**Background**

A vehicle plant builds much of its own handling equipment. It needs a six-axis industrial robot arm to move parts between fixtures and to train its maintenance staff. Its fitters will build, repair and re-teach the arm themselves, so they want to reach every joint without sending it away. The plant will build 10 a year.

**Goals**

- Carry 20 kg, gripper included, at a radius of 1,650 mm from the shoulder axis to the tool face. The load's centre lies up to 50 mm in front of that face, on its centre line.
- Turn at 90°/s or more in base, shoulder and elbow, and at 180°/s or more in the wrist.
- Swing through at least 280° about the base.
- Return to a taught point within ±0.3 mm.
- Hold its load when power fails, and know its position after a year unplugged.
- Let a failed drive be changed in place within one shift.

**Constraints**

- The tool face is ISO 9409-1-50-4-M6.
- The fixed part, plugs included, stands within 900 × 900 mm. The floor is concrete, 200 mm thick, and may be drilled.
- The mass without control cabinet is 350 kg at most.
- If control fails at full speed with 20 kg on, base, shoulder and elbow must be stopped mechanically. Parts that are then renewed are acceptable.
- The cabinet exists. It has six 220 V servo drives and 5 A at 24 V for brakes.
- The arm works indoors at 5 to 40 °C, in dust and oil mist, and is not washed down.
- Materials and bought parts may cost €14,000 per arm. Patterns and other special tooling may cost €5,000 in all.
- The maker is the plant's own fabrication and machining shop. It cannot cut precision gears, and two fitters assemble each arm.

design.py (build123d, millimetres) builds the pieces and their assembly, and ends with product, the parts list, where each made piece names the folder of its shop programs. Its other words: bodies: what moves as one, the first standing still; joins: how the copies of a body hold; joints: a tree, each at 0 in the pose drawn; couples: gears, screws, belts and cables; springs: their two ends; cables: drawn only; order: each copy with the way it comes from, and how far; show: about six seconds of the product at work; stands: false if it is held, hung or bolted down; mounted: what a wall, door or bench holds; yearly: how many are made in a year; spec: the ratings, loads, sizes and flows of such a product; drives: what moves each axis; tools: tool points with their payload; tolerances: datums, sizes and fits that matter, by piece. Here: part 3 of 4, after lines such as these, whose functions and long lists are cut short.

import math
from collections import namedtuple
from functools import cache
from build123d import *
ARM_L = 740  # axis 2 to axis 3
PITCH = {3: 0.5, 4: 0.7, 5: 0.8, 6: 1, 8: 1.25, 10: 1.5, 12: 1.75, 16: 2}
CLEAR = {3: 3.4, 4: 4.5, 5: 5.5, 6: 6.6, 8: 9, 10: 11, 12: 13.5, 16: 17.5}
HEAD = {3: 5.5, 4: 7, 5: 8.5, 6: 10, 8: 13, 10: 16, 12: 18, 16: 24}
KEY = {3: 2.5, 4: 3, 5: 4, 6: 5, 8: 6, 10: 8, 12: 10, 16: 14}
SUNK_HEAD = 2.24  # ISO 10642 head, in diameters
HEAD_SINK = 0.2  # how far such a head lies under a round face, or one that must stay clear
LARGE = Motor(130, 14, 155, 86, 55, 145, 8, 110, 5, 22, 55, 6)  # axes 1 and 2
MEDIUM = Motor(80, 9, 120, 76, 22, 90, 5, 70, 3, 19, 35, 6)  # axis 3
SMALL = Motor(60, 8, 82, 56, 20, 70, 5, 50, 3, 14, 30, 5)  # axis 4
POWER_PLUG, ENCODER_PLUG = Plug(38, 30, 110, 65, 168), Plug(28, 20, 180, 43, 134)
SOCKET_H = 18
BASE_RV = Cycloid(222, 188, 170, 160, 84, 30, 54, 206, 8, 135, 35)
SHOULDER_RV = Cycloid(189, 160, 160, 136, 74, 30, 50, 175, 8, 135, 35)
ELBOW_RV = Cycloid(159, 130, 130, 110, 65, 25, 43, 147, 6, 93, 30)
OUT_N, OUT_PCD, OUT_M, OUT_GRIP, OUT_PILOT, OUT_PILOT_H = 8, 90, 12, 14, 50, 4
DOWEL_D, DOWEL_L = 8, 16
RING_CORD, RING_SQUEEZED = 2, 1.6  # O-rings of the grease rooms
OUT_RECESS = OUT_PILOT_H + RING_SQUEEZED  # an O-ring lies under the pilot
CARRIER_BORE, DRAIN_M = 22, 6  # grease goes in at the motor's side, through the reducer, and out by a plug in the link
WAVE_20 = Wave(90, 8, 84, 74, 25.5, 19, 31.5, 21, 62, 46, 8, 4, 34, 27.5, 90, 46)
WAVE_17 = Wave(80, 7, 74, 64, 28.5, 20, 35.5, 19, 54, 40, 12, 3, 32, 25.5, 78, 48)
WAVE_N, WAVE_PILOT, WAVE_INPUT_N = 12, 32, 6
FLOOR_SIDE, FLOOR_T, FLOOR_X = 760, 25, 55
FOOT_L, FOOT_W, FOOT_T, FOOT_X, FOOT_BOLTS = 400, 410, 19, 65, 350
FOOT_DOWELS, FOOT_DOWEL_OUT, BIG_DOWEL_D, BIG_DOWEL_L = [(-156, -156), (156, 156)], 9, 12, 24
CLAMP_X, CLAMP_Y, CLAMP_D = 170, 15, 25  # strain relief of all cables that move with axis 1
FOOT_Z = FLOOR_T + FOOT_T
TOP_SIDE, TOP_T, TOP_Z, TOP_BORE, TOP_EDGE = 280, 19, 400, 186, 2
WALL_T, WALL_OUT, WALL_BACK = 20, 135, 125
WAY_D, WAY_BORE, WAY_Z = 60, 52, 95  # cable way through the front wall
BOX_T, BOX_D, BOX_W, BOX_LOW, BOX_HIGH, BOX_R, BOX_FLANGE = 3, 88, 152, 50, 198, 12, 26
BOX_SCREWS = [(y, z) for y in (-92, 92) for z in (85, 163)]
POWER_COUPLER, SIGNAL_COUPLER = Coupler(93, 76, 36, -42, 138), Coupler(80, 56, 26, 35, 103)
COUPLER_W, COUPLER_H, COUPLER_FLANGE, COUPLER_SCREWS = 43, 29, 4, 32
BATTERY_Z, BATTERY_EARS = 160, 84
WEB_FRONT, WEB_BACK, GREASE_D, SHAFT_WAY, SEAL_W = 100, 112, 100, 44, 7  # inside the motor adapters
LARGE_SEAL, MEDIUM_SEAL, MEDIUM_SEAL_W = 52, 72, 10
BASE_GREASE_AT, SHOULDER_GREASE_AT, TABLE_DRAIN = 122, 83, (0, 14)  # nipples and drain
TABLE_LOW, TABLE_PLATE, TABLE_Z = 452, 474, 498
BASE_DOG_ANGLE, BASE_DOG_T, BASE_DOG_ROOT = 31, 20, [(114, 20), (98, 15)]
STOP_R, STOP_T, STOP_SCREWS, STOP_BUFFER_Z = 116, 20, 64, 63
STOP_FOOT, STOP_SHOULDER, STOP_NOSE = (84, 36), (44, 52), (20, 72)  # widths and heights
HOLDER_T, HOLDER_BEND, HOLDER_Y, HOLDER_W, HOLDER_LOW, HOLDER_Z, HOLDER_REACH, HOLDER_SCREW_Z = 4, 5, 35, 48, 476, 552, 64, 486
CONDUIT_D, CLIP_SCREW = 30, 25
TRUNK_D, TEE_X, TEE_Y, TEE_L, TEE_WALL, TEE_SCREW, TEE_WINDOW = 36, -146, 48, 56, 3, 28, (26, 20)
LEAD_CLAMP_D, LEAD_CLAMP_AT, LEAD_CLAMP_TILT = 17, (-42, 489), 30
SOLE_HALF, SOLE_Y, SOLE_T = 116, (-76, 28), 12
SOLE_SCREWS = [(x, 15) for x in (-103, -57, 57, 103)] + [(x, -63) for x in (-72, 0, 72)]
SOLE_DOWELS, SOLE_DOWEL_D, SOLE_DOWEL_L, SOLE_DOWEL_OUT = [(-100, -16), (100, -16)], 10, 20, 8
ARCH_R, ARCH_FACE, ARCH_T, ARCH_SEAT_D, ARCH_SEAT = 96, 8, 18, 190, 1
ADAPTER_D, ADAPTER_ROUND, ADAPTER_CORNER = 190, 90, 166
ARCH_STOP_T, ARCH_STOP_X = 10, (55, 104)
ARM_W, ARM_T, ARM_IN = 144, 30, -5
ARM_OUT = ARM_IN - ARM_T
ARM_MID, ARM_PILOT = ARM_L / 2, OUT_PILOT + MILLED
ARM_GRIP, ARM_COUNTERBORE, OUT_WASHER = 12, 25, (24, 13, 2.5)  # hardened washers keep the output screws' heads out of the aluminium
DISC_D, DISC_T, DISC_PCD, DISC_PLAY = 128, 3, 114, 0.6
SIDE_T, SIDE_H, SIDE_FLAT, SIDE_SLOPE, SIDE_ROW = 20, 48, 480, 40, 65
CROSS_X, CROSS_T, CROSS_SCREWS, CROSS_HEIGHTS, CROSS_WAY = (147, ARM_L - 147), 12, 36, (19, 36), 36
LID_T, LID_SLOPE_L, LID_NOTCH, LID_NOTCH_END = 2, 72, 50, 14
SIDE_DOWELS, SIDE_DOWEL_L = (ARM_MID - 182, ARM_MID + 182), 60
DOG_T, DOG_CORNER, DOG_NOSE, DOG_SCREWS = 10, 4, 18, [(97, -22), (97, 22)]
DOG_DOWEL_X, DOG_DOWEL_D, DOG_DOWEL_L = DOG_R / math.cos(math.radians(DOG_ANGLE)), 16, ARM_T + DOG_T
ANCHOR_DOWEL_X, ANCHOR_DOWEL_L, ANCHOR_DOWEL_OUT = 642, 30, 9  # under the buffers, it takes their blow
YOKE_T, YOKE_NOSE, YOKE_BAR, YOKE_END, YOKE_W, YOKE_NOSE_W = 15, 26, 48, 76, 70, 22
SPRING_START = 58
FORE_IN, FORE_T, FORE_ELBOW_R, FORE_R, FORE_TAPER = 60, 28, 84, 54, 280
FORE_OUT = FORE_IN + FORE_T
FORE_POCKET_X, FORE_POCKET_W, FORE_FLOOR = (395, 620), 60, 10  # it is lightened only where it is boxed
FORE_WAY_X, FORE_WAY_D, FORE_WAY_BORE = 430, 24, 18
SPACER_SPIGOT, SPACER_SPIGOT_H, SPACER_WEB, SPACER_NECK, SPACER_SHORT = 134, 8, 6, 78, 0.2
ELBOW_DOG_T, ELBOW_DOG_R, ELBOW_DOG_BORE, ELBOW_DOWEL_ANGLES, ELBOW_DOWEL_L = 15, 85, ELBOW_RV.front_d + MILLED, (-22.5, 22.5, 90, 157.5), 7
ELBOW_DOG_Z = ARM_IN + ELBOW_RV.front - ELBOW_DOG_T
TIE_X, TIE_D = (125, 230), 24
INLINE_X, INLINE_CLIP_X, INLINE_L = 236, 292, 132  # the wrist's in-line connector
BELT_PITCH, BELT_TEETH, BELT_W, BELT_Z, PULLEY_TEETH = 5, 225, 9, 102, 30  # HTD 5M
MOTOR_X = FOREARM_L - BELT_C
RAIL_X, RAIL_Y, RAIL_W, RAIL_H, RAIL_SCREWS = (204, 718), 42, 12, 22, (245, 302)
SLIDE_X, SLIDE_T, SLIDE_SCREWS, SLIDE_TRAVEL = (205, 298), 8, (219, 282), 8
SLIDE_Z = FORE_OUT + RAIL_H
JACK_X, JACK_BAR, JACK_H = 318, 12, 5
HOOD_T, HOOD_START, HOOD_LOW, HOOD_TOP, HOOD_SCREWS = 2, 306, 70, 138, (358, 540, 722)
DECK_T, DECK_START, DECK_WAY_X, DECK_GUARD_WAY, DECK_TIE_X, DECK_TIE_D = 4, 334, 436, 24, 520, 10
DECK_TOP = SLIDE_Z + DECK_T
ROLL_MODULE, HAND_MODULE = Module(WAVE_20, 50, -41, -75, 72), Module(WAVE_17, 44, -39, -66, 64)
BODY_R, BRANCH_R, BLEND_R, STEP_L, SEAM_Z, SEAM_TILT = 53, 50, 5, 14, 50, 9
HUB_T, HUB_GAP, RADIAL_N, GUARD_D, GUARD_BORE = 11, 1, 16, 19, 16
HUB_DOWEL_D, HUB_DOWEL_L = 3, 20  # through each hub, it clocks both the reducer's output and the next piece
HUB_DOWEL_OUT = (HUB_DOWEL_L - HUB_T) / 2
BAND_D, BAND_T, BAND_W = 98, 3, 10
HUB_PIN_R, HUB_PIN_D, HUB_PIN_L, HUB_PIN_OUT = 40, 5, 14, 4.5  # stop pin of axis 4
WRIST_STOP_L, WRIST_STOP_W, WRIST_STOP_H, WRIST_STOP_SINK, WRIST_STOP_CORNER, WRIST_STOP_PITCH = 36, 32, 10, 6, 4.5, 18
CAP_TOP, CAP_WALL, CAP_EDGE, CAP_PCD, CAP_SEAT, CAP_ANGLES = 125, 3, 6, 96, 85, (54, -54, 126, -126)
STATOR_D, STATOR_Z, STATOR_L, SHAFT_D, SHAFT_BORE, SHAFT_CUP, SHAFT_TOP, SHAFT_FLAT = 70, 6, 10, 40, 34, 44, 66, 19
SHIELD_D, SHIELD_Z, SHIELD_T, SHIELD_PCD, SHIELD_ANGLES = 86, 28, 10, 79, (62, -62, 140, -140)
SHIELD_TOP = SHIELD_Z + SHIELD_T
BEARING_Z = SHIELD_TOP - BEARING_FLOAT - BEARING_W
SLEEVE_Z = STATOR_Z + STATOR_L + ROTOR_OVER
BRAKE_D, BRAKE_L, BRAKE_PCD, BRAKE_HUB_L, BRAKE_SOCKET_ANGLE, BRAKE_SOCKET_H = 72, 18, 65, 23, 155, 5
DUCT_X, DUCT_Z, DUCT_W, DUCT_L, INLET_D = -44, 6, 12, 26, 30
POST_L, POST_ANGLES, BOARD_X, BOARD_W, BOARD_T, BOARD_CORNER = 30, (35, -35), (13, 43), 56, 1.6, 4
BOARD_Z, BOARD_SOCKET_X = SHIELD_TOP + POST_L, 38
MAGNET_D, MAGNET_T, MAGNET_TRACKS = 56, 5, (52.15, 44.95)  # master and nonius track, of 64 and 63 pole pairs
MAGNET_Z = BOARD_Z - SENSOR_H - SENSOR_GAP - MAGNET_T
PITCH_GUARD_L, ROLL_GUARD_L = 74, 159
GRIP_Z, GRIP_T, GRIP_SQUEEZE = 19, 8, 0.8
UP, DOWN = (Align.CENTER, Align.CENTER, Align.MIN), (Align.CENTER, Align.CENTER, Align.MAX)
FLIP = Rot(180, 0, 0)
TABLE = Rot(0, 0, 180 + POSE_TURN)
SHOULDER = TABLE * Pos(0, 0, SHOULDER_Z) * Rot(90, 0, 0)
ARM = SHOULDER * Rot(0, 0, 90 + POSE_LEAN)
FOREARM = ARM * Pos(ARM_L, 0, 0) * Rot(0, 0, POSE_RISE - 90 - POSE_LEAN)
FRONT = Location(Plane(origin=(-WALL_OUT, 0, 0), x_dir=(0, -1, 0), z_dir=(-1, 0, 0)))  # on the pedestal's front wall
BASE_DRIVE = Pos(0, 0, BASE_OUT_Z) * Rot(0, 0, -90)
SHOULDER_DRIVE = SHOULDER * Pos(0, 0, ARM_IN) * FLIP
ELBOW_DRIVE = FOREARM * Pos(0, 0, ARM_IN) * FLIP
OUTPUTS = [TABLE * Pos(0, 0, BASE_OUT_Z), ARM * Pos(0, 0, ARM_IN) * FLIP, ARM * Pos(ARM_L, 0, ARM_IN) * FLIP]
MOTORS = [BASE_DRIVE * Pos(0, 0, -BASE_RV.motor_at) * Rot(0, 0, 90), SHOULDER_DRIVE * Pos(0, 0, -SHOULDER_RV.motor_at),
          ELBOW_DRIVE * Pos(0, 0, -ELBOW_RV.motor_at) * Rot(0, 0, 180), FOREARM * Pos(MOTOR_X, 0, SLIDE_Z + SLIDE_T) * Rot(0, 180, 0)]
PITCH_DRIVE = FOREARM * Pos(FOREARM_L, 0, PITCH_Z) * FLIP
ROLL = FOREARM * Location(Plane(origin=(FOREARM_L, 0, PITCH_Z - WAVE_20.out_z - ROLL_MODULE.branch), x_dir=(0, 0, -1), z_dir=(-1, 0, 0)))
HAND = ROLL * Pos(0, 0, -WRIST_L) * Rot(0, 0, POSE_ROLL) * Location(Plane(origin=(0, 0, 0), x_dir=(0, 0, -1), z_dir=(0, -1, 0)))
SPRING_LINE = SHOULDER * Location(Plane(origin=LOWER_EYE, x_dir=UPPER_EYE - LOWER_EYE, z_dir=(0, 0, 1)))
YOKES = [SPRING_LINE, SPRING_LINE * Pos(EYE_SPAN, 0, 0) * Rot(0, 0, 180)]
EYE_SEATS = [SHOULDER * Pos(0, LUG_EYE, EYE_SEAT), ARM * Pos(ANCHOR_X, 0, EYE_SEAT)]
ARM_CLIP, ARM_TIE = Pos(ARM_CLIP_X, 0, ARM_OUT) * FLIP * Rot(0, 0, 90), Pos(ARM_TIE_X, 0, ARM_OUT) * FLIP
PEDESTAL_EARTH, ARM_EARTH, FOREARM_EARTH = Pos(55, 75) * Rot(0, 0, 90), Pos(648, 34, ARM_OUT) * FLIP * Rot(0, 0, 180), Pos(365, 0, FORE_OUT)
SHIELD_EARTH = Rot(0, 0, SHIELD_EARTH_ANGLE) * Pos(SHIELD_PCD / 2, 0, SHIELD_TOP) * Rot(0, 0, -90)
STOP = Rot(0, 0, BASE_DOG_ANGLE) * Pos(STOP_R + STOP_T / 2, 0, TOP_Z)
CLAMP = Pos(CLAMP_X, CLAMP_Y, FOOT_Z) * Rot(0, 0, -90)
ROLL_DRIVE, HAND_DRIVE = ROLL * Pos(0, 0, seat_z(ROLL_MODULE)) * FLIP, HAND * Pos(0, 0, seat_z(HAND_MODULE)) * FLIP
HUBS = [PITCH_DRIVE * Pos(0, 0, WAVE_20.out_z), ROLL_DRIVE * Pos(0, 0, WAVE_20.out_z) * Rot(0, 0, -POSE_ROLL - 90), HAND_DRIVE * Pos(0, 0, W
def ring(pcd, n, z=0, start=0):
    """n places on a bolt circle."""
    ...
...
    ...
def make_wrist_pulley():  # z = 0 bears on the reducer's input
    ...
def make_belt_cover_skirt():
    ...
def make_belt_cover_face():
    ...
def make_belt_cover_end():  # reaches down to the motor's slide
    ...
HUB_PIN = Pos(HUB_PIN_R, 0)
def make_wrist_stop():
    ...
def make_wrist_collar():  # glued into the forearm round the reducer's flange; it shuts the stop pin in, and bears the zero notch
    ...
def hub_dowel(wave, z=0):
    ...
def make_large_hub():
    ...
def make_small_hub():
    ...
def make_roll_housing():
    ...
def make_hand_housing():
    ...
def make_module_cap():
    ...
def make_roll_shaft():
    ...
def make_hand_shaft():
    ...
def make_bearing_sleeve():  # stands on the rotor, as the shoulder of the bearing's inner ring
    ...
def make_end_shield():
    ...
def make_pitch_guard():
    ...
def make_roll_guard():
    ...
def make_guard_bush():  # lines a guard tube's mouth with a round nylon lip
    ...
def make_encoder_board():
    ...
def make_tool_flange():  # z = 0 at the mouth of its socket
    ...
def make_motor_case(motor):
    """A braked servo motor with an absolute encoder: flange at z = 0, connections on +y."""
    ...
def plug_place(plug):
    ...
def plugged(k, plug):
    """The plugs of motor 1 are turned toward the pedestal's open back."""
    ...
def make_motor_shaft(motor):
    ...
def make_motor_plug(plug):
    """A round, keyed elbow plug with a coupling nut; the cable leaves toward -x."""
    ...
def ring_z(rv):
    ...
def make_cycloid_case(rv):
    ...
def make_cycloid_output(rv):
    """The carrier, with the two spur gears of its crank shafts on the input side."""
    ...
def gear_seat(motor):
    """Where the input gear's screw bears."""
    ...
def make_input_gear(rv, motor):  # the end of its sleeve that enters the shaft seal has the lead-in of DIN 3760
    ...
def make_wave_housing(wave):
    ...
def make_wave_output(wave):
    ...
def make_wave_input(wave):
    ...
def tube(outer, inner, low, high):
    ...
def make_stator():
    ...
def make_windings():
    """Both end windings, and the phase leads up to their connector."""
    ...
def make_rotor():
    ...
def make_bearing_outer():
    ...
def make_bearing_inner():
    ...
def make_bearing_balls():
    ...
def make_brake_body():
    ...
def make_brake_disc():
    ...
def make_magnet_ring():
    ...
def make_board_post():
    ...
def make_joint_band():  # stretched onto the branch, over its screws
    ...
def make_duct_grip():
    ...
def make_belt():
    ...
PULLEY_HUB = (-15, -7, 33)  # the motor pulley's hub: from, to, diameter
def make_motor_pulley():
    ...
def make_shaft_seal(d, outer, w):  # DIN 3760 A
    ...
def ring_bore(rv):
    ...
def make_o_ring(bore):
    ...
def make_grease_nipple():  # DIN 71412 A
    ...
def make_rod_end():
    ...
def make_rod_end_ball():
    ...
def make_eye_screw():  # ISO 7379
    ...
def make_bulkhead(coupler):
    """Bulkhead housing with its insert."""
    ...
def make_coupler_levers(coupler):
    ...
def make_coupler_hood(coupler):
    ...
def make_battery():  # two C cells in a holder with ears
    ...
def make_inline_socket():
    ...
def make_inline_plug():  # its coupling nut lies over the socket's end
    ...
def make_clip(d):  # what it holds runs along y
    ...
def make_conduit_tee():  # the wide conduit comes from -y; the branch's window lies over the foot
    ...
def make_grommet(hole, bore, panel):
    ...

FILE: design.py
def make_edge_trim():  # round a notch of the arm's cover
    with BuildPart() as trim:
        with BuildSketch(Plane.XY.offset(1)):
            SlotOverall(NOTCH_L + 8, LID_NOTCH + 8)
            SlotOverall(NOTCH_L - 2, LID_NOTCH - 2, mode=Mode.SUBTRACT)
        extrude(amount=-LID_T - 2)
        with BuildSketch():
            Rectangle(2 * NOTCH_L, NOTCH_L)
            SlotOverall(NOTCH_L, LID_NOTCH, mode=Mode.SUBTRACT)
        extrude(amount=-LID_T, mode=Mode.SUBTRACT)
        split(bisect_by=Plane.YZ.offset(-4), keep=Keep.BOTTOM)
    return trim.part


TERMINAL_T, TERMINAL_L, TERMINAL_D = 1.7, 16, 4.8  # of the M5 size


def make_ring_terminal(m):  # the wire leaves along +x
    k = m / 5
    with BuildPart() as terminal:
        with BuildSketch():
            SlotCenterPoint((3 * k, 0), (0, 0), 8.5 * k)
            Circle(5.3 * k / 2, mode=Mode.SUBTRACT)
        extrude(amount=TERMINAL_T * k)
        with BuildSketch(Plane.YZ.offset(TERMINAL_L * k)):
            with Locations((0, TERMINAL_D * k / 2 + 0.1)):
                Circle(TERMINAL_D * k / 2)
        extrude(amount=-TERMINAL_L * k / 2)
    return terminal.part


def make_cable_tie(d):  # on a screw mount; the cables run along x
    with BuildPart() as tie:
        with BuildSketch(Plane.YZ.offset(-9)):
            with Locations((0, d / 2 + 6)):
                Circle(d / 2 + 1.3)
            Rectangle(10, 7, align=(Align.CENTER, Align.MIN))
            with Locations((0, d / 2 + 6)):
                Circle(d / 2, mode=Mode.SUBTRACT)
        extrude(amount=-5)
        with Locations((-4, 0)):
            Box(20, 10, 2, align=UP)
        Hole(CLEAR[4] / 2)
    return tie.part


def make_bundle_tie(d):  # the cables run along z
    with BuildPart() as tie:
        add(tube(d + 2.6, d, -2.4, 2.4))
        with Locations((d / 2 + 3, 0)):
            Box(5, 7, 7.5)
    return tie.part


def across(centre, along):
    return Location(Plane(origin=centre, x_dir=Vector(along).cross(Vector(0, 0, 1)), z_dir=along))


COIL, COIL_R, COIL_RISE, COIL_TIE_D = Pos(292, 72, 148) * Rot(0, 0, 5), 82, 2.2, 40  # the harness's spare length
COIL_TIES = [COIL * Pos(0, COIL_RISE * math.radians(a + 180) - 30) * Rot(0, -a, 0) * Pos(0, 0, -COIL_R) * Rot(0, 90, 0) for a in (70, 185, 215)]
CONDUIT_TIE = ARM * across((52, -3, -68), (55, 6, 20))
HARNESS_TIES = [ARM * across((673, 8, -60), (8, 1, 0)), FOREARM * INLINE * Pos(0, 0, INLINE_L + 10) * Rot(0, 0, -90)]


# ================================================================ bought: screws, nuts, pins
def hexagon_socket(across, top, depth):
    with BuildPart() as key:
        with BuildSketch(Plane.XY.offset(top)):
            RegularPolygon(across / 2, 6, major_radius=False)
        extrude(amount=-depth)
    return key.part


@cache
def make_screw(standard, m, length):
    r, tip = m / 2, min(0.12 * m, 0.6)
    head = {"ISO4762": [(r, 0), (HEAD[m] / 2, 0), (HEAD[m] / 2, 0.9 * m), (0.45 * HEAD[m], m), (0, m)],
            "ISO7380": [(r, 0), (0.95 * m, 0), (0.95 * m, 0.08 * m), (0.75 * m, 0.36 * m), (0.39 * m, 0.55 * m), (0, 0.55 * m)],
            "ISO10642": [(r, r - SUNK_HEAD * r), (SUNK_HEAD * r, 0), (0, 0)],
            "ISO4026": [(r, 0), (0, 0)]}[standard]
    with BuildPart() as screw:
        add(turned((0, -length), (r - tip, -length), (r, tip - length), *head))
        add(hexagon_socket(KEY[m] if standard == "ISO4762" else 0.55 * m, head[-1][1], 0.45 * m), mode=Mode.SUBTRACT)
    return screw.part


def make_foot_screw():  # of an M16 anchor, through foot and floor plate; its length in the concrete is left off
    return make_screw("ISO4762", 16, FOOT_Z)


@cache
def make_thin_nut(m, across):  # ISO 4035
    with BuildPart() as nut:
        with BuildSketch():
            RegularPolygon(across / 2, 6, major_radius=False)
            Circle(m / 2, mode=Mode.SUBTRACT)
        extrude(amount=m / 2)
    return nut.part


@cache
def make_lock_nut(m, across, steel, height):  # ISO 10511
    with BuildPart() as nut:
        with BuildSketch():
            RegularPolygon(across / 2, 6, major_radius=False)
        extrude(amount=steel)
        Cylinder(0.47 * across, height, align=UP)
        Hole(m / 2)
    return nut.part

@cache
def make_dowel(d, length):
    c = d / 10
    return turned((0, 0), (d / 2 - c, 0), (d / 2, c), (d / 2, length - c), (d / 2 - c, length), (0, length))


# ================================================================ where the screws sit
def motor_screws(k, motor):
    return within(MOTORS[k], flipped(ring(motor.pcd, 4, -motor.flange, 45)))


def wave_screws(drive, wave):
    return within(drive, ring(wave.pcd, WAVE_N, wave.flange))


def input_screws(drive, wave):
    return within(drive, flipped(ring(wave.in_pcd, WAVE_INPUT_N, -wave.in_z - 4)))


def hub_screws(k, wave):
    return within(HUBS[k], ring(wave.out_pcd, wave.out_n, HUB_T - wave.out_m - 0.5))


ARM_WASHERS = [within(output, ring(OUT_PCD, OUT_N, ARM_GRIP)) for output in OUTPUTS[1:]]
WRIST_STOP = FOREARM * WRIST_STOP_SEAT
GUARD_MOUTHS = [hub * Pos(0, 0, HUB_T) * end for hub, length in zip(HUBS, (PITCH_GUARD_L, ROLL_GUARD_L)) for end in (Pos(), Pos(0, 0, -length) * FLIP)]
DECK_TIE = FOREARM * Pos(DECK_TIE_X, 0, DECK_TOP)
TEE = TABLE * Pos(TEE_X, TEE_Y, HOLDER_Z) * Rot(0, 0, -90)
LEAD_CLAMP = TABLE * LEAD_CLAMP_SCREW * Pos(-CLIP_SCREW, 0)
NIPPLES = [BASE_DRIVE * BASE_GREASE, SHOULDER_DRIVE * SHOULDER_GREASE, FOREARM * ELBOW_GREASE]
JACK = FOREARM * Pos(JACK_X + JACK_BAR / 2, 0, SLIDE_Z + JACK_H) * Rot(0, 90, 0)
MOTOR_PULLEY = FOREARM * Pos(MOTOR_X, 0, BELT_Z)
GEAR_SEATS = [MOTORS[k] * Pos(0, 0, gear_seat(motor)) for k, motor in enumerate((LARGE, LARGE, MEDIUM))]
COUPLER_BOLTS = [FRONT * coupler_place(c) * p for c in (POWER_COUPLER, SIGNAL_COUPLER) for p in coupler_screws(c)]
SLIDE_BOLTS = [FOREARM * Pos(x, y, SLIDE_Z + SLIDE_T) for x, y in SLIDE_PLACES]
EARTHS = [("base", FRONT * PEDESTAL_EARTH), ("lower arm", ARM * ARM_EARTH), ("forearm", FOREARM * FOREARM_EARTH)]
MODULES = [("roll module", ROLL), ("hand module", HAND)]

# name: standard, thread, length, and for each set of them its body and places
# Cap screws are of class 12.9. Those without a lock nut are set with thread locker, the drain plugs and nipples with thread sealant.
SCREWS = {
    "Battery screw": ("ISO4762", 4, 12, [("base", [FRONT * Pos(s * BATTERY_EARS / 2, BATTERY_Z, 3) for s in (-1, 1)])]),
    "Box screw": ("ISO4762", 5, 12, [("base", [FRONT * Pos(y, z, BOX_T) for y, z in BOX_SCREWS])]),
    "Coupler screw": ("ISO4762", 4, 14, [("base", [p * Pos(0, 0, COUPLER_FLANGE) for p in COUPLER_BOLTS])]),
    "Large motor screw": ("ISO4762", 8, 30, [("base", motor_screws(0, LARGE)), ("turntable", motor_screws(1, LARGE))]),
    "Small motor screw": ("ISO4762", 5, 16, [("forearm", motor_screws(3, SMALL)), ("forearm", motor_screws(2, MEDIUM))]),
    "Gear screw": ("ISO4762", 6, 20, [(f"rotor {k + 1}", [place * Pos(0, 0, 1)]) for k, place in enumerate(GEAR_SEATS)]),
    "Base reducer screw": ("ISO4762", 8, 55, [("base", within(BASE_DRIVE, case_ring(BASE_RV, -BASE_RV.front)))]),
    "Base stop screw": ("ISO4762", 10, 55, [("base", [STOP * Pos(0, s * STOP_SCREWS / 2, STOP_FOOT[1]) for s in (-1, 1)])]),
    "Output screw": ("ISO4762", OUT_M, 35, [("turntable", within(OUTPUTS[0], ring(OUT_PCD, OUT_N, OUT_GRIP))),
                                            *[("lower arm", [p * Pos(0, 0, OUT_WASHER[2]) for p in washers]) for washers in ARM_WASHERS]]),
    "Sole screw": ("ISO4762", 10, 25, [("turntable", [TABLE * Pos(x, y, TABLE_Z + SOLE_T) for x, y in SOLE_SCREWS])]),
    "Conduit screw": ("ISO4762", 6, 12, [("turntable", [TABLE * p * Pos(0, 0, HOLDER_T) for p in HOLDER_SCREWS]), ("lower arm", [ARM * ARM_CLIP * Pos(CLIP_SCREW, 0, 3)]),
                                         ("forearm", [FOREARM * INLINE_CLIP * Pos(CLIP_SCREW, 0, 3)]), ("turntable", [LEAD_CLAMP * Pos(CLIP_SCREW, 0, 3)])]),
    "Clip screw": ("ISO4762", 6, 16, [("turntable", [TEE * Pos(TEE_SCREW, 0, TEE_WALL)]), ("base", [CLAMP * Pos(CLIP_SCREW, 0, 3)])]),
    "Earth screw": ("ISO4762", 5, 10, [(body, [place * Pos(0, 0, TERMINAL_T)]) for body, place in EARTHS]),
    "Shoulder reducer screw": ("ISO4762", 8, 75, [("turntable", within(SHOULDER_DRIVE, flipped(case_ring(SHOULDER_RV, -ADAPTER_ROUND))))]),
    "Drain plug": ("ISO4026", DRAIN_M, 8, [("turntable", [TABLE * Pos(*TABLE_DRAIN, TABLE_Z)]), ("lower arm", [output * Pos(0, 0, ARM_T - DISC_T) for output in OUTPUTS[1:]])]),
    "Channel screw": ("ISO4762", 5, 35, [("lower arm", [ARM * Pos(x, y, ARM_IN - 6) for x, y in INNER_SCREWS])]),
    "Wall screw": ("ISO4762", 5, 25, [("lower arm", [ARM * side * p * Pos(0, 0, -5.5) for side in SIDE_PLACES for p in WALL_SCREWS])]),
    "Arm deck screw": ("ISO10642", 5, 16, [("lower arm", [ARM * Pos(x, y, ARM_OUT - SIDE_H + HEAD_SINK) * FLIP for x, y in ARM_DECK_PLACES])]),
    "Cover screw": ("ISO7380", 4, 16, [("lower arm", [ARM * Pos(x, y, ARM_OUT - SIDE_H - LID_T) * FLIP for x, y in LID_PLACES])]),
    "Hood screw": ("ISO7380", 4, 8, [("forearm", [FOREARM * p * Pos(0, 0, HOOD_T) for p in HOOD_PLACES]), ("forearm", [FOREARM * p * Pos(0, 0, 2) for p in TIE_PLACES]),
                                     ("forearm", [FOREARM * Pos(0, y, FORE_OUT) * RAIL_END * Pos(0, 0, HOOD_T) for y in (-RAIL_Y, RAIL_Y)]), ("lower arm", [ARM * ARM_TIE * Pos(0, 0, 2)]),
                                     ("forearm", [DECK_TIE * Pos(0, 0, 2)])]),
    "Disc screw": ("ISO10642", 3, 8, [("lower arm", within(ARM * Pos(x, 0, ARM_OUT), DISC_SCREWS)) for x in (0, ARM_L)]),
    "Dog screw": ("ISO10642", 6, 20, [("lower arm", [ARM * Pos(x, y, ARM_IN + DOG_T - HEAD_SINK) for x, y in DOG_SCREWS])]),
    "Anchor screw": ("ISO4762", 8, 35, [("lower arm", [ARM * Pos(x, y, ARM_OUT + 9) * FLIP for x, y in ANCHOR_PLACES])]),
    "Elbow reducer screw": ("ISO4762", 6, 70, [("forearm", within(FOREARM, flipped(case_ring(ELBOW_RV, ELBOW_DOG_Z))))]),
    "Rail screw": ("ISO4762", 6, 35, [("forearm", [FOREARM * Pos(x, y, FORE_IN + 6.5) * FLIP for x, y in RAIL_PLACES])]),
    "Deck screw": ("ISO4762", 5, 35, [("forearm", [FOREARM * Pos(x, y, DECK_TOP) for x, y in DECK_PLACES])]),
    "Jack bar screw": ("ISO4762", 5, 25, [("forearm", [FOREARM * Pos(JACK_X, y, SLIDE_Z + JACK_BAR) for y in (-RAIL_Y, RAIL_Y)])]),
    "Slide screw": ("ISO4762", 5, 40, [("forearm", [p * Pos(0, 0, 1) for p in SLIDE_BOLTS])]),
    "Jack screw": ("ISO4026", 5, 30, [("forearm", [JACK * Pos(0, 0, SLIDE_X[1] + 30 - JACK_X - JACK_BAR / 2)])]),
    "Pulley screw": ("ISO4026", 5, 8, [("motor 4", within(MOTOR_PULLEY, radial(SMALL.shaft / 2 + 8, PULLEY_HUB[0] + 4.5, [90])))]),
    "Wave screw": ("ISO4762", 3, 16, [("forearm", wave_screws(PITCH_DRIVE, WAVE_20)), ("roll module", wave_screws(ROLL_DRIVE, WAVE_20)), ("hand module", wave_screws(HAND_DRIVE, WAVE_17))]),
    "Wrist stop screw": ("ISO4762", 5, 25, [("forearm", within(WRIST_STOP, wrist_stop_screws(WRIST_STOP_H)))]),
    "Input screw": ("ISO4762", 3, 8, [("rotor 4", input_screws(PITCH_DRIVE, WAVE_20)), ("rotor 5", input_screws(ROLL_DRIVE, WAVE_20)), ("rotor 6", input_screws(HAND_DRIVE, WAVE_17))]),
    "Large hub screw": ("ISO4762", 4, 12, [("roll module", hub_screws(0, WAVE_20)), ("hand module", hub_screws(1, WAVE_20))]),
    "Small hub screw": ("ISO4762", 3, 12, [("flange", hub_screws(2, WAVE_17))]),
    "Radial screw": ("ISO10642", 3, 12, [(body, within(hub, radial_ring(r - HEAD_SINK, HUB_T / 2)))
                                         for body, hub, r in zip(("roll module", "hand module", "flange"), HUBS, (BRANCH_R, BRANCH_R, HAND_MODULE.neck_r))]),
    "Shield screw": ("ISO4762", 3, 16, [(body, within(frame, at_angles(SHIELD_PCD, SHIELD_ANGLES, SHIELD_TOP))) for body, frame in MODULES]),
    "Brake screw": ("ISO4762", 3, 25, [(body, within(frame, ring(BRAKE_PCD, 3, SHIELD_TOP + BRAKE_L))) for body, frame in MODULES]),
    "Board screw": ("ISO4762", 3, 6, [(body, within(frame, at_angles(SHIELD_PCD, POST_ANGLES, BOARD_Z + BOARD_T))) for body, frame in MODULES]),
    "Wrist earth screw": ("ISO4762", 3, 6, [(body, [frame * SHIELD_EARTH * Pos(0, 0, TERMINAL_T * 3 / 5)]) for body, frame in MODULES]),
    "Long cap screw": ("ISO4762", 4, 50, [(body, within(frame, at_angles(CAP_PCD, CAP_ANGLES[:2], CAP_SEAT))) for body, frame in MODULES]),
    "Short cap screw": ("ISO4762", 4, 40, [(body, within(frame, at_angles(CAP_PCD, CAP_ANGLES[2:], CAP_SEAT))) for body, frame in MODULES]),
}


def screws(name):
    *size, sets = SCREWS[name]
    return [place * make_screw(*size) for _, places in sets for place in places]


def each(places, piece):
    return [place * piece for place in places]


def in_modules(z, piece):
    return [frame * Pos(0, 0, z) * piece for _, frame in MODULES]


if __name__ == "__main__":
    cycloids = [(BASE_DRIVE, BASE_RV), (SHOULDER_DRIVE, SHOULDER_RV), (ELBOW_DRIVE, ELBOW_RV)]
    assembly = Compound(children=[
        Pos() * make_floor_plate(),  # Floor plate-1
        Pos(FOOT_X, 0, FLOOR_T) * make_pedestal_foot(),  # Pedestal foot-1
        *each([*[Pos(FOOT_X + x, y, FLOOR_T + FOOT_DOWEL_OUT - BIG_DOWEL_L) for x, y in FOOT_DOWELS], STOP * Pos(0, 0, -BIG_DOWEL_L / 2)], make_dowel(BIG_DOWEL_D, BIG_DOWEL_L)),  # Base dowel
        CLAMP * make_clip(CLAMP_D),  # Harness clamp-1
        FRONT * make_pedestal_front(),  # Pedestal front-1
        Pos(0, WALL_OUT, 0) * Rot(90, 0, 0) * make_pedestal_side(),  # Pedestal side-1
        Pos(0, WALL_T - WALL_OUT, 0) * Rot(90, 0, 0) * make_pedestal_closed_side(),  # Pedestal closed side-1
        Pos(0, 0, TOP_Z) * make_pedestal_top(),  # Pedestal top-1
        FRONT * make_box_wrap(),  # Box wrap-1
        *each([FRONT * Pos(0, (BOX_LOW + BOX_HIGH) / 2) * Rot(0, 0, a) for a in (0, 180)], make_box_side()),  # Box side
        FRONT * coupler_place(POWER_COUPLER) * make_bulkhead(POWER_COUPLER),  # Power bulkhead-1
        FRONT * coupler_place(POWER_COUPLER) * make_coupler_levers(POWER_COUPLER),  # Power levers-1
        FRONT * coupler_place(POWER_COUPLER) * make_coupler_hood(POWER_COUPLER),  # Power hood-1
        FRONT * coupler_place(SIGNAL_COUPLER) * make_bulkhead(SIGNAL_COUPLER),  # Signal bulkhead-1
        FRONT * coupler_place(SIGNAL_COUPLER) * make_coupler_levers(SIGNAL_COUPLER),  # Signal levers-1
        FRONT * coupler_place(SIGNAL_COUPLER) * make_coupler_hood(SIGNAL_COUPLER),  # Signal hood-1
        FRONT * Pos(0, BATTERY_Z) * make_battery(),  # Encoder battery-1
        *each([p * Pos(0, 0, -BOX_T) * FLIP for p in COUPLER_BOLTS], make_lock_nut(4, 7, 3.2, 5)),  # Coupler nut
        FRONT * Pos(0, WAY_Z, -WALL_T) * make_grommet(WAY_D, WAY_BORE, WALL_T),  # Pedestal grommet-1
        *each([place for _, place in EARTHS], make_ring_terminal(5)),  # Earth terminal
        BASE_DRIVE * make_base_adapter(),  # Base adapter-1
        STOP * make_base_stop(),  # Base stop-1
        *each(within(STOP, STOP_BUFFERS) + within(EYE_SEATS[1], ANCHOR_BUFFERS), make_stop_buffer()),  # Stop buffer
        *each(MOTORS[:2], make_motor_case(LARGE)),  # Large motor
        *each(MOTORS[:2], make_motor_shaft(LARGE)),  # Large motor shaft
        *each([plugged(k, POWER_PLUG) for k in (0, 1)], make_motor_plug(POWER_PLUG)),  # Power plug
        *each([plugged(k, ENCODER_PLUG) for k in (0, 1)], make_motor_plug(ENCODER_PLUG)),  # Encoder plug
        *each([d * Pos(0, 0, -WEB_FRONT - SEAL_W) for d, _ in cycloids[:2]], make_shaft_seal(BASE_RV.sleeve, LARGE_SEAL, SEAL_W)),  # Large seal
        BASE_DRIVE * make_cycloid_case(BASE_RV),  # Base reducer case-1
        OUTPUTS[0] * make_cycloid_output(BASE_RV),  # Base reducer output-1
        MOTORS[0] * make_input_gear(BASE_RV, LARGE),  # Base input gear-1
        BASE_DRIVE * Pos(0, 0, ring_z(BASE_RV)) * make_o_ring(ring_bore(BASE_RV)),  # Base O-ring-1
        *each(NIPPLES, make_grease_nipple()),  # Grease nipple
        *each([out * ring(OUT_PCD, 1, -DOWEL_L / 2, 180 / OUT_N)[0] for out in OUTPUTS], make_dowel(DOWEL_D, DOWEL_L)),  # Output dowel
        *each([out * Pos(0, 0, OUT_RECESS - RING_SQUEEZED / 2) for out in OUTPUTS], make_o_ring(OUT_PILOT - 2 * RING_CORD)),  # Pilot O-ring
        *each(ARM_WASHERS[0] + ARM_WASHERS[1], tube(*OUT_WASHER[:2], 0, OUT_WASHER[2])),  # Output washer
        TABLE * make_turntable(),  # Turntable-1
        TABLE * Rot(0, 0, BASE_DOG_ANGLE) * Pos(0, 0, TABLE_PLATE - BASE_DOG_T) * make_base_dog(),  # Base dog-1
        TABLE * make_conduit_bracket(),  # Conduit bracket-1
        TEE * make_conduit_tee(),  # Conduit tee-1
        LEAD_CLAMP * make_clip(LEAD_CLAMP_D),  # Lead clamp-1
        *each([ARM * ARM_CLIP, FOREARM * INLINE_CLIP], make_clip(CONDUIT_D)),  # Conduit clip
        CONDUIT_TIE * make_bundle_tie(CONDUIT_D),  # Conduit tie-1
        *each(HARNESS_TIES, make_bundle_tie(TIE_D)),  # Harness tie
        TEE * Pos(TEE_SCREW, 0, -HOLDER_T) * FLIP * make_lock_nut(6, 10, 5.2, 7),  # Clip nut-1
        TABLE * Pos(0, 0, TABLE_Z) * make_bracket_sole(),  # Bracket sole-1
        *each([TABLE * Pos(x, y, TABLE_Z + SOLE_DOWEL_OUT - SOLE_DOWEL_L) for x, y in SOLE_DOWELS], make_dowel(SOLE_DOWEL_D, SOLE_DOWEL_L)),  # Sole dowel
        SHOULDER * Pos(0, 0, ARCH_FACE) * make_bracket_upright(),  # Bracket upright-1
        SHOULDER * Pos(0, 0, ARCH_FACE + ARCH_T) * make_bracket_rim(),  # Bracket rim-1
        *each([SHOULDER * Pos(0, 0, ARCH_FACE - ARCH_STOP_T / 2) * Rot(0, a, 0) for a in (0, 180)], make_shoulder_stop()),  # Shoulder stop
        SHOULDER_DRIVE * make_shoulder_adapter(),  # Shoulder adapter-1
        SHOULDER_DRIVE * make_cycloid_case(SHOULDER_RV),  # Shoulder reducer case-1
        OUTPUTS[1] * make_cycloid_output(SHOULDER_RV),  # Shoulder reducer output-1
        MOTORS[1] * make_input_gear(SHOULDER_RV, LARGE),  # Shoulder input gear-1
        SHOULDER_DRIVE * Pos(0, 0, ring_z(SHOULDER_RV)) * make_o_ring(ring_bore(SHOULDER_RV)),  # Shoulder O-ring-1
        ARM * make_lower_arm(),  # Lower arm-1
        *each(within(ARM, SIDE_PLACES), make_arm_wall()),  # Arm wall
        *each([ARM * Pos(x, 0, ARM_OUT) for x in CROSS_X], make_arm_cross_member()),  # Arm cross member
        *each([ARM * Pos(x, y, ARM_OUT - SIDE_H) for x, y in SIDE_DOWEL_PLACES], make_dowel(DOWEL_D, SIDE_DOWEL_L)),  # Channel dowel
        ARM * Pos(0, 0, ARM_OUT - SIDE_H) * make_arm_deck(),  # Arm deck-1
        ARM * Pos(ARM_MID, 0, ARM_OUT) * make_arm_cover(),  # Arm cover-1
        *each(within(ARM * Pos(ARM_MID, 0, ARM_OUT), LID_NOTCHES), make_edge_trim()),  # Edge trim
        *each([ARM * Pos(x, 0, ARM_OUT) for x in (0, ARM_L)], make_hub_cover()),  # Hub cover
        ARM * Pos(0, 0, ARM_IN) * make_shoulder_dog(),  # Shoulder dog-1
        ARM * Pos(DOG_DOWEL_X, 0, ARM_OUT) * make_dowel(DOG_DOWEL_D, DOG_DOWEL_L),  # Dog dowel-1
        ARM * Pos(ANCHOR_DOWEL_X, 0, ARM_IN + ANCHOR_DOWEL_OUT) * FLIP * make_dowel(BIG_DOWEL_D, ANCHOR_DOWEL_L),  # Anchor dowel-1
        *each(within(ARM, PADS), make_shoulder_buffer()),  # Shoulder buffer
        EYE_SEATS[1] * make_spring_anchor(),  # Spring anchor-1
        *each(EYE_SEATS, make_eye_screw()),  # Eye screw
        *each(EYE_SEATS, tube(20, 10.5, 0, 2)),  # Eye washer
        *each([y * Rot(0, -90, 0) * Rot(0, 0, 90) for y in YOKES], make_rod_end()),  # Rod end
        *each([y * Rot(0, -90, 0) * Rot(0, 0, 90) for y in YOKES], make_rod_end_ball()),  # Rod end ball
        *each([y * Pos(YOKE_NOSE, 0, 0) * Rot(0, -90, 0) * Rot(0, 0, 90) for y in YOKES], make_thin_nut(10, 16)),  # Rod end nut
        *each(YOKES, make_spring_yoke()),  # Spring yoke
        *each([yoke * p for yoke in YOKES for p in PIN_SEATS], make_eye_screw()),  # Spring pin
        *each(within(SPRING_LINE, yoke_places(SPRING_START)), make_balance_spring()),  # Balance spring
        ELBOW_DRIVE * make_cycloid_case(ELBOW_RV),  # Elbow reducer case-1
        OUTPUTS[2] * make_cycloid_output(ELBOW_RV),  # Elbow reducer output-1
        MOTORS[2] * make_input_gear(ELBOW_RV, MEDIUM),  # Elbow input gear-1
        ELBOW_DRIVE * Pos(0, 0, ring_z(ELBOW_RV)) * make_o_ring(ring_bore(ELBOW_RV)),  # Elbow O-ring-1
        *each(GEAR_SEATS, tube(11, 6.7, 0, 1)),  # Gear seal
        FOREARM * make_elbow_spacer(),  # Elbow spacer-1
        FOREARM * Pos(0, 0, ELBOW_DOG_Z) * make_elbow_dog(),  # Elbow dog-1
        *each(within(FOREARM * Pos(0, 0, ELBOW_DOG_Z), ELBOW_DOWELS), make_dowel(DOWEL_D, ELBOW_DOWEL_L)),  # Elbow dowel
        FOREARM * Pos(0, 0, FORE_IN + SPACER_SPIGOT_H - SPACER_WEB + MEDIUM_SEAL_W) * FLIP * make_shaft_seal(ELBOW_RV.sleeve, MEDIUM_SEAL, MEDIUM_SEAL_W),  # Medium seal-1
        MOTORS[2] * make_motor_case(MEDIUM),  # Medium motor-1
        MOTORS[2] * make_motor_shaft(MEDIUM),  # Medium motor shaft-1
        FOREARM * make_forearm(),  # Forearm-1
        *each([*within(FOREARM, TIE_PLACES), ARM * ARM_TIE], make_cable_tie(TIE_D)),  # Cable tie
        FOREARM * INLINE * make_inline_socket(),  # Wrist socket-1
        FOREARM * INLINE * make_inline_plug(),  # Wrist plug-1
        FOREARM * Pos(FORE_WAY_X, 0, FORE_IN) * make_grommet(FORE_WAY_D, FORE_WAY_BORE, FORE_FLOOR),  # Forearm grommet-1
        *each([FOREARM * Pos(0, y, FORE_OUT) for y in (-RAIL_Y, RAIL_Y)], make_motor_rail()),  # Motor rail
        FOREARM * Pos(0, 0, SLIDE_Z) * make_forearm_deck(),  # Forearm deck-1
        FOREARM * Pos(DECK_WAY_X, 0, SLIDE_Z) * make_grommet(FORE_WAY_D, FORE_WAY_BORE, DECK_T),  # Deck grommet-1
        DECK_TIE * make_cable_tie(DECK_TIE_D),  # Deck tie-1
        FOREARM * Pos(0, 0, SLIDE_Z) * make_motor_slide(),  # Motor slide-1
        *each(SLIDE_BOLTS, tube(10, 5.3, 0, 1)),  # Slide washer
        FOREARM * Pos(JACK_X, 0, SLIDE_Z) * make_jack_bar(),  # Jack bar-1
        JACK * make_thin_nut(5, 8),  # Jack nut-1
        MOTORS[3] * make_motor_case(SMALL),  # Small motor-1
        MOTORS[3] * make_motor_shaft(SMALL),  # Small motor shaft-1
        MOTOR_PULLEY * make_motor_pulley(),  # Motor pulley-1
        MOTOR_PULLEY * make_belt(),  # Belt-1
        PITCH_DRIVE * Pos(0, 0, -WAVE_20.in_z) * FLIP * make_wrist_pulley(),  # Wrist pulley-1

        FOREARM * make_belt_cover_skirt(),  # Belt cover skirt-1
        FOREARM * Pos(0, 0, HOOD_TOP) * make_belt_cover_face(),  # Belt cover face-1
        FOREARM * Pos(HOOD_START, 0, HOOD_TOP) * Rot(0, 90, 0) * make_belt_cover_end(),  # Belt cover end-1
        FOREARM * Pos(0, 0, FORE_OUT) * RAIL_END * make_rail_cover(),  # Rail cover-1
        *each([PITCH_DRIVE, ROLL_DRIVE], make_wave_housing(WAVE_20)),  # Large wave housing
        *each([hub * Pos(0, 0, -WAVE_20.out_z) for hub in HUBS[:2]], make_wave_output(WAVE_20)),  # Large wave output
        *each([PITCH_DRIVE, ROLL_DRIVE], make_wave_input(WAVE_20)),  # Large wave input
        HAND_DRIVE * make_wave_housing(WAVE_17),  # Small wave housing-1
        HAND_DRIVE * make_wave_output(WAVE_17),  # Small wave output-1
        HAND_DRIVE * make_wave_input(WAVE_17),  # Small wave input-1
        WRIST_STOP * make_wrist_stop(),  # Wrist stop-1
        HUBS[0] * HUB_PIN * Pos(0, 0, -HUB_PIN_OUT) * make_dowel(HUB_PIN_D, HUB_PIN_L),  # Wrist stop pin-1
        PITCH_DRIVE * make_joint_band(),  # Joint band-1
        PITCH_DRIVE * make_wrist_collar(),  # Wrist collar-1
        *each(HUBS[:2], make_large_hub()),  # Large hub
        HUBS[2] * make_small_hub(),  # Small hub-1
        *each([hub * hub_dowel(wave, -HUB_DOWEL_OUT) for hub, wave in zip(HUBS, (WAVE_20, WAVE_20, WAVE_17))], make_dowel(HUB_DOWEL_D, HUB_DOWEL_L)),  # Hub dowel
        HUBS[0] * Pos(0, 0, HUB_T) * make_pitch_guard(),  # Pitch guard-1
        HUBS[1] * Pos(0, 0, HUB_T) * make_roll_guard(),  # Roll guard-1
        *each(GUARD_MOUTHS, make_guard_bush()),  # Guard bush
        *in_modules(GRIP_Z, make_duct_grip()),  # Duct grip
        ROLL * make_roll_housing(),  # Roll housing-1
        HAND * make_hand_housing(),  # Hand housing-1
        ROLL * make_roll_shaft(),  # Roll shaft-1
        HAND * make_hand_shaft(),  # Hand shaft-1
        *in_modules(STATOR_Z, make_stator()),  # Stator
        *in_modules(STATOR_Z, make_windings()),  # Windings
        *in_modules(STATOR_Z, make_rotor()),  # Rotor
        *in_modules(SHIELD_Z, make_end_shield()),  # End shield
        *each([frame * SHIELD_EARTH for _, frame in MODULES], make_ring_terminal(3)),  # Wrist earth terminal
        *in_modules(SLEEVE_Z, make_bearing_sleeve()),  # Bearing sleeve
        *in_modules(BEARING_Z, make_bearing_outer()),  # Bearing outer ring
        *in_modules(BEARING_Z, make_bearing_inner()),  # Bearing inner ring
        *in_modules(BEARING_Z, make_bearing_balls()),  # Bearing balls
        *in_modules(SHIELD_TOP, make_brake_body()),  # Brake body
        *in_modules(SHIELD_TOP, make_brake_disc()),  # Brake disc
        *in_modules(MAGNET_Z, make_magnet_ring()),  # Magnet ring
        *each([frame * p for _, frame in MODULES for p in at_angles(SHIELD_PCD, POST_ANGLES, SHIELD_TOP)], make_board_post()),  # Board post
        *in_modules(BOARD_Z, make_encoder_board()),  # Encoder board
        *in_modules(0, make_module_cap()),  # Module cap
        HUBS[2] * make_tool_flange(),  # Tool flange-1
        *each(within(Pos(FOOT_X, 0, FOOT_Z), GridLocations(FOOT_BOLTS, FOOT_BOLTS, 2, 2)), make_foot_screw()),  # Foot screw
        *screws("Battery screw"),  # Battery screw
        *screws("Box screw"),  # Box screw
        *screws("Coupler screw"),  # Coupler screw
        *screws("Large motor screw"),  # Large motor screw
        *screws("Small motor screw"),  # Small motor screw
        *screws("Gear screw"),  # Gear screw
        *screws("Base reducer screw"),  # Base reducer screw
        *screws("Base stop screw"),  # Base stop screw
        *screws("Output screw"),  # Output screw
        *screws("Sole screw"),  # Sole screw
        *screws("Conduit screw"),  # Conduit screw
        *screws("Clip screw"),  # Clip screw
        *screws("Earth screw"),  # Earth screw
        *screws("Shoulder reducer screw"),  # Shoulder reducer screw
        *screws("Drain plug"),  # Drain plug
        *screws("Channel screw"),  # Channel screw
        *screws("Wall screw"),  # Wall screw
        *screws("Arm deck screw"),  # Arm deck screw
        *screws("Cover screw"),  # Cover screw
        *screws("Hood screw"),  # Hood screw
        *screws("Disc screw"),  # Disc screw
        *screws("Dog screw"),  # Dog screw
        *screws("Anchor screw"),  # Anchor screw
        *screws("Elbow reducer screw"),  # Elbow reducer screw
        *screws("Rail screw"),  # Rail screw
        *screws("Deck screw"),  # Deck screw
        *screws("Jack bar screw"),  # Jack bar screw
        *screws("Slide screw"),  # Slide screw
        *screws("Jack screw"),  # Jack screw
        *screws("Pulley screw"),  # Pulley screw
        *screws("Wave screw"),  # Wave screw
        *screws("Wrist stop screw"),  # Wrist stop screw
        *screws("Input screw"),  # Input screw
        *screws("Large hub screw"),  # Large hub screw
        *screws("Small hub screw"),  # Small hub screw
        *screws("Radial screw"),  # Radial screw
        *screws("Shield screw"),  # Shield screw
        *screws("Brake screw"),  # Brake screw
        *screws("Board screw"),  # Board screw
        *screws("Wrist earth screw"),  # Wrist earth screw
        *screws("Long cap screw"),  # Long cap screw
        *screws("Short cap screw"),  # Short cap screw
    ])


# ================================================================ the product
def named(name, *numbers):
    return [f"{name}-{n}" for n in numbers or (1,)]


def copies(names, *numbers):
    """The copies with these numbers of each piece in a comma-separated list."""
    return [copy for name in names.split(", ") for copy in named(name, *numbers)]


def screw_set(name, k):
    """Set k of a kind of screw, as copies with their places."""
    sets = SCREWS[name][3]
    first = sum(len(places) for _, places in sets[:k]) + 1
    return [(f"{name}-{first + i}", place) for i, place in enumerate(sets[k][1])]


def point(frame, *xyz):
    return (frame * Pos(*xyz)).position


def heading(frame):
    return point(frame, 0, 0, 1) - frame.position


def thread(m, place, depth, male=False):
    return {"male": male, "d": m, "pitch": PITCH.get(m, 1.5), "from": place.position, "to": point(place, 0, 0, -depth)}


def stud(m, low, high):
    return thread(m, Pos(0, 0, high), high - low, True)


def coupling(plug, place=Pos(), male=False):
    """The thread of a motor's socket, or of the nut on its plug."""
    return thread(plug.socket_d, place * Pos(0, 0, SOCKET_H), SOCKET_H - 3, male)


def made(material, finish, names):
    return {name: {"folder": name.lower().replace(" ", "_"), "material": material, "finish": finish} for name in names.split(", ")}


def bought(name, material, finish, grams, *threads):
    return {"bought": name, "material": material, "finish": finish, "grams": grams, **({"threads": list(threads)} if threads else {})}


def hardened_dowel(d, length, grams):
    return bought(f"hardened dowel pin {d} m6 x {length}, steel, ISO 8734", "hardened steel", "ground steel", grams)


def servo(size, motor, rating, grams, shaft_grams):
    name = f"AC servo motor {motor.side} mm, 220 V, {rating}, 24 V brake, 17 bit absolute encoder"
    tip = [] if motor is SMALL else [thread(6, Pos(0, 0, motor.shaft_l), 18)]
    sockets = [coupling(plug, plug_place(plug), True) for plug in (POWER_PLUG, ENCODER_PLUG) if motor is LARGE]
    return {f"{size} motor": bought(name, "aluminium, steel and copper", "black paint", grams, *sockets), f"{size} motor shaft": bought(name, "steel", "steel", shaft_grams, *tip)}


def cycloid(joint, rv, rating, grams):
    name = f"cycloidal reducer {rv.od} mm, {rating}"
    return {f"{joint} reducer case": bought(name, "steel", "blackened steel", grams[0]),
            f"{joint} reducer output": bought(name, "steel", "blackened steel", grams[1], *[thread(OUT_M, p, 24) for p in ring(OUT_PCD, OUT_N)]),
            f"{joint} input gear": bought(name, "steel", "steel", grams[2]),
            f"{joint} O-ring": {"bought": f"ORING {ring_bore(rv)}x{RING_CORD}"}}


def strain_wave(size, wave, rating, grams):
    name = f"hollow strain wave reducer, high-torque series, with crossed roller bearing, {rating}"
    return {f"{size} wave housing": bought(name, "steel", "steel", grams[0]),
            f"{size} wave output": bought(name, "steel", "steel", grams[1], *[thread(wave.out_m, p, 7) for p in ring(wave.out_pcd, wave.out_n, wave.out_z)]),
            f"{size} wave input": bought(name, "steel", "steel", grams[2], *[thread(3, p, 5) for p in flipped(ring(wave.in_pcd, WAVE_INPUT_N, -wave.in_z))])}


def connector(use, name, grams):
    return {f"{use} bulkhead": bought(name, "aluminium", "grey paint", grams[0]), f"{use} levers": bought(name, "steel", "zinc steel", grams[1]),
            f"{use} hood": bought(name, "aluminium", "grey paint", grams[2])}


FRAMELESS, REAR_BEARING = "frameless servo motor 70 x 10, bore 40, 220 V 1.6 A, 0.75 N m, leads with plug", "thin section bearing 40 x 52 x 7, radial, 3.4 kN"
HOLLOW_BRAKE, ROD_END = "hollow spring-applied brake 72 x 18, bore 40, 24 V 9 W, 1.5 N m", "rod end M10, male, right-hand, bore 10, 14 kN"
INLINE_CONNECTOR = "in-line circular connector 30 mm, 26 poles, 5 A 250 V, screened, keyed"
PALE = "#dcdad3 paint"

PIECES = {
    **made("mild steel S235", "white paint", "Floor plate"),
    **made("mild steel S235", "black paint", "Pedestal foot, Pedestal front, Pedestal side, Pedestal closed side, Pedestal top, Box wrap, Box side, Turntable, Base dog, Conduit bracket"),
    **made("mild steel S235", "#f2b10a paint", "Bracket sole, Bracket upright, Bracket rim, Shoulder stop"),
    **made("mild steel S235", "dark grey paint", "Hub cover"),
    **made("structural steel S355", "zinc steel", "Shoulder dog"),
    **made("structural steel S355", "blackened steel", "Base stop, Elbow dog, Wrist stop"),
    **made("mild steel S235", "blackened steel", "Spring anchor, Spring yoke, Jack bar"),
    **made("aluminium 1050-H14", "aluminium", "Stop buffer, Shoulder buffer"),
    **made("steel C45", "blackened steel", "Base adapter"),
    **made("steel C45", "steel", "Roll shaft, Hand shaft, Bearing sleeve"),
    **made("steel C45", "nickel", "Tool flange"),
    **made("spring steel", "zinc steel", "Balance spring"),
    **made("aluminium 6061-T6", "aluminium", "Shoulder adapter, Arm wall, Arm cross member, Elbow spacer, Forearm, Motor rail, Motor slide, Wrist pulley, Wrist collar, End shield"),
    **made("aluminium 7075-T6", "aluminium", "Lower arm, Large hub, Small hub"),
    **made("aluminium 5052-H32", PALE, "Arm cover, Belt cover skirt, Belt cover face, Belt cover end, Rail cover"),
    **made("aluminium 5052-H32", "aluminium", "Arm deck, Forearm deck"),
    **made("aluminium A356", PALE, "Roll housing, Hand housing"),
    **made("aluminium 6061-T6", "aluminium", "Pitch guard, Roll guard"),
    **made("PA12", "#d9d2c2 plastic", "Module cap, Guard bush"),
    **made("FR4", "green", "Encoder board"),
    **servo("Large", LARGE, "2 kW, 7.7 N m, 2500 rpm", 8600, 600),
    **servo("Medium", MEDIUM, "1 kW, 3.18 N m, 3000 rpm and 5000 at most", 2950, 335),
    **servo("Small", SMALL, "400 W, 1.27 N m, 3000 rpm and 5000 at most", 1320, 130),
    **cycloid("Base", BASE_RV, "121:1, 784 N m", (6200, 6500, 350)),
    **cycloid("Shoulder", SHOULDER_RV, "141:1, 784 N m", (4300, 4700, 350)),
    **cycloid("Elbow", ELBOW_RV, "164:1, 412 N m, case with pin holes", (3000, 3100, 180)),
    **strain_wave("Large", WAVE_20, "size 20, 100:1, 52 N m", (900, 260, 120)),
    **strain_wave("Small", WAVE_17, "size 17, 50:1, 21 N m", (640, 200, 110)),
    **connector("Power", "heavy-duty connector set 10B with hood, 42 poles and earth, 10 A 250 V", (190, 35, 260)),
    **connector("Signal", "heavy-duty connector set 6B with hood, 24 poles, screened", (150, 30, 190)),
    "Power plug": bought("servo power elbow plug, 7 poles, keyed", "aluminium", "black paint", 150, coupling(POWER_PLUG)),
    "Encoder plug": bought("servo encoder elbow plug, 7 poles, keyed", "aluminium", "black paint", 80, coupling(ENCODER_PLUG)),
    "Encoder battery": bought("encoder battery, 2 lithium primary C cells 3.6 V in a holder, with protection diodes", "PP", "black plastic", 135),
    "Stator": bought(FRAMELESS, "laminated silicon steel", "steel", 89.2),
    "Windings": bought(FRAMELESS, "copper, potted", "copper", 104),
    "Rotor": bought(FRAMELESS, "steel ring with neodymium magnets", "nickel", 71.6),
    "Bearing outer ring": bought(REAR_BEARING, "bearing steel", "ground steel", 15.1),
    "Bearing inner ring": bought(REAR_BEARING, "bearing steel", "ground steel", 13.3),
    "Bearing balls": bought(REAR_BEARING, "steel balls in a brass cage", "brass", 3.5),
    "Brake body": bought(HOLLOW_BRAKE, "steel", "blackened steel", 260),
    "Brake disc": bought(HOLLOW_BRAKE, "steel", "steel", 55),
    "Magnet ring": bought(f"encoder magnet ring {MAGNET_D} x {SHAFT_D} x {MAGNET_T}, two axial nonius tracks of 64 and 63 pole pairs", "bonded ferrite on steel", "dark grey paint", 42),
    "Board post": bought("male-female hexagon standoff M3 x 30 + 6, 5.5 across flats, brass", "brass", "brass", 6.7, stud(3, -6, 0), thread(3, Pos(0, 0, POST_L), 6)),
    "Motor pulley": bought("timing pulley HTD 5M, 30 teeth, 9 mm belt, bore 14, keyway", "aluminium", "aluminium", 70,
                           thread(5, radial(PULLEY_HUB[2] / 2, PULLEY_HUB[0] + 4.5, [90])[0], (PULLEY_HUB[2] - SMALL.shaft) / 2)),
    "Belt": bought(f"timing belt round-tooth 5 mm, 9 wide, endless, {BELT_TEETH * BELT_PITCH} long, {BELT_TEETH} teeth", "rubber", "black rubber", 40),
    "Large seal": bought("rotary shaft seal 35 x 52 x 7, type A, nbr", "rubber", "black rubber", 17.9),
    "Medium seal": bought("rotary shaft seal 30 x 72 x 10, type A, nbr", "rubber", "black rubber", 50),
    "Joint band": bought(f"flat rubber joint band {BAND_D} x {BAND_W}", "rubber", "grey rubber", 9),
    "Duct grip": bought(f"slit oval cable grommet for a {DUCT_L} x {DUCT_W} hole, {GRIP_T} long, nbr", "rubber", "black rubber", 2),
    "Grease nipple": bought("grease nipple M6, DIN 71412 A, straight", "zinc steel", "zinc steel", 3.1, stud(6, -5.5, 0)),
    "Rod end": bought(ROD_END, "zinc steel", "zinc steel", 37.1, stud(10, -48, -19)),
    "Rod end ball": bought(ROD_END, "bearing steel", "chrome", 16.9),
    **{name: bought("shoulder screw 10 x 16, M8, ISO 7379, 12.9", "alloy steel", "blackened steel", 24.1, stud(8, -13, -2.8)) for name in ("Eye screw", "Spring pin")},
    "Wrist socket": bought(INLINE_CONNECTOR, "aluminium", "black paint", 85),
    "Wrist plug": bought(INLINE_CONNECTOR, "aluminium", "black paint", 70),
    "Foot screw": bought("concrete anchor M16 with socket cap screw, set 125 deep, 20 kN in tension", "alloy steel", "blackened steel", 120),
    "Harness clamp": bought(f"rubber-lined cable clamp for {CLAMP_D} mm, one screw", "zinc steel", "black rubber", 22),
    "Lead clamp": bought(f"rubber-lined cable clamp for {LEAD_CLAMP_D} mm, one screw", "zinc steel", "black rubber", 17),
    "Conduit tee": bought(f"hinged reducing tee for {TRUNK_D} and {CONDUIT_D} mm conduit, with foot", "PA6", "black plastic", 24),
    "Conduit clip": bought("conduit clip for 30 mm, one screw", "PA6", "black plastic", 9),
    **{name: bought("cable tie 4.8 mm on a screw mount", "PA6", "white plastic", 1.5) for name in ("Cable tie", "Deck tie")},
    **{name: bought("cable tie 4.8 mm", "PA6", "white plastic", 1) for name in ("Conduit tie", "Harness tie")},
    "Gear seal": bought("bonded seal M6, 6.7 x 11 x 1, nitrile, 400 bar", "zinc steel", "zinc steel", 0.4),
    "Pedestal grommet": bought(f"rubber grommet for a {WAY_D} mm hole, {WAY_D} x {WAY_BORE}, {WALL_T} mm panel", "rubber", "black rubber", 20),
    **{name: bought(f"rubber grommet for a {FORE_WAY_D} mm hole, {FORE_WAY_D} x {FORE_WAY_BORE}, {panel} mm panel", "rubber", "black rubber", grams)
       for name, panel, grams in (("Forearm grommet", FORE_FLOOR, 4), ("Deck grommet", DECK_T, 3))},
    "Edge trim": bought(f"self-adhesive edge protection strip for {LID_T} mm sheet, cut to length", "rubber", "black rubber", 3),
    "Earth terminal": bought("bare ring terminal 2.5 mm2, M5", "copper, tinned", "tin", 1.5),
    "Wrist earth terminal": bought("bare ring terminal 0.5 mm2, M3", "copper, tinned", "tin", 0.4),
    "Pilot O-ring": {"bought": f"ORING {OUT_PILOT - 2 * RING_CORD}x{RING_CORD}"},
    "Coupler nut": {"bought": "ISO10511 M4"},
    "Clip nut": {"bought": "ISO7040 M6"},
    "Slide washer": {"bought": "ISO7089 M5"},
    "Output washer": {"bought": f"ISO7089 M{OUT_M}"},  # 300 HV
    "Eye washer": {"bought": "ISO7089 M10"},
    "Rod end nut": {"bought": "ISO4035 M10"},
    "Jack nut": {"bought": "ISO4035 M5"},
    "Output dowel": {"bought": f"ISO2338 {DOWEL_D}x{DOWEL_L}"},
    "Base dowel": {"bought": f"ISO2338 {BIG_DOWEL_D}x{BIG_DOWEL_L}"},
    "Sole dowel": {"bought": f"ISO2338 {SOLE_DOWEL_D}x{SOLE_DOWEL_L}"},
    "Hub dowel": {"bought": f"ISO2338 {HUB_DOWEL_D}x{HUB_DOWEL_L}"},
    "Channel dowel": {"bought": f"ISO2338 {DOWEL_D}x{SIDE_DOWEL_L}"},
    "Dog dowel": hardened_dowel(DOG_DOWEL_D, DOG_DOWEL_L, 62),
    "Anchor dowel": hardened_dowel(BIG_DOWEL_D, ANCHOR_DOWEL_L, 26),
    "Elbow dowel": hardened_dowel(DOWEL_D, ELBOW_DOWEL_L, 27.5),
    "Wrist stop pin": hardened_dowel(HUB_PIN_D, HUB_PIN_L, 2.1),
    **{name: {"bought": f"{standard} M{m}x{length}", "finish": "blackened steel"} for name, (standard, m, length, _) in SCREWS.items()},
}

MODULE_FIXED = "Hub dowel, Duct grip, Stator, Windings, End shield, Wrist earth terminal, Bearing outer ring, Bearing balls, Brake body, Encoder board, Module cap"
MODULE_TURNING = "Rotor, Bearing sleeve, Bearing inner ring, Brake disc, Magnet ring"
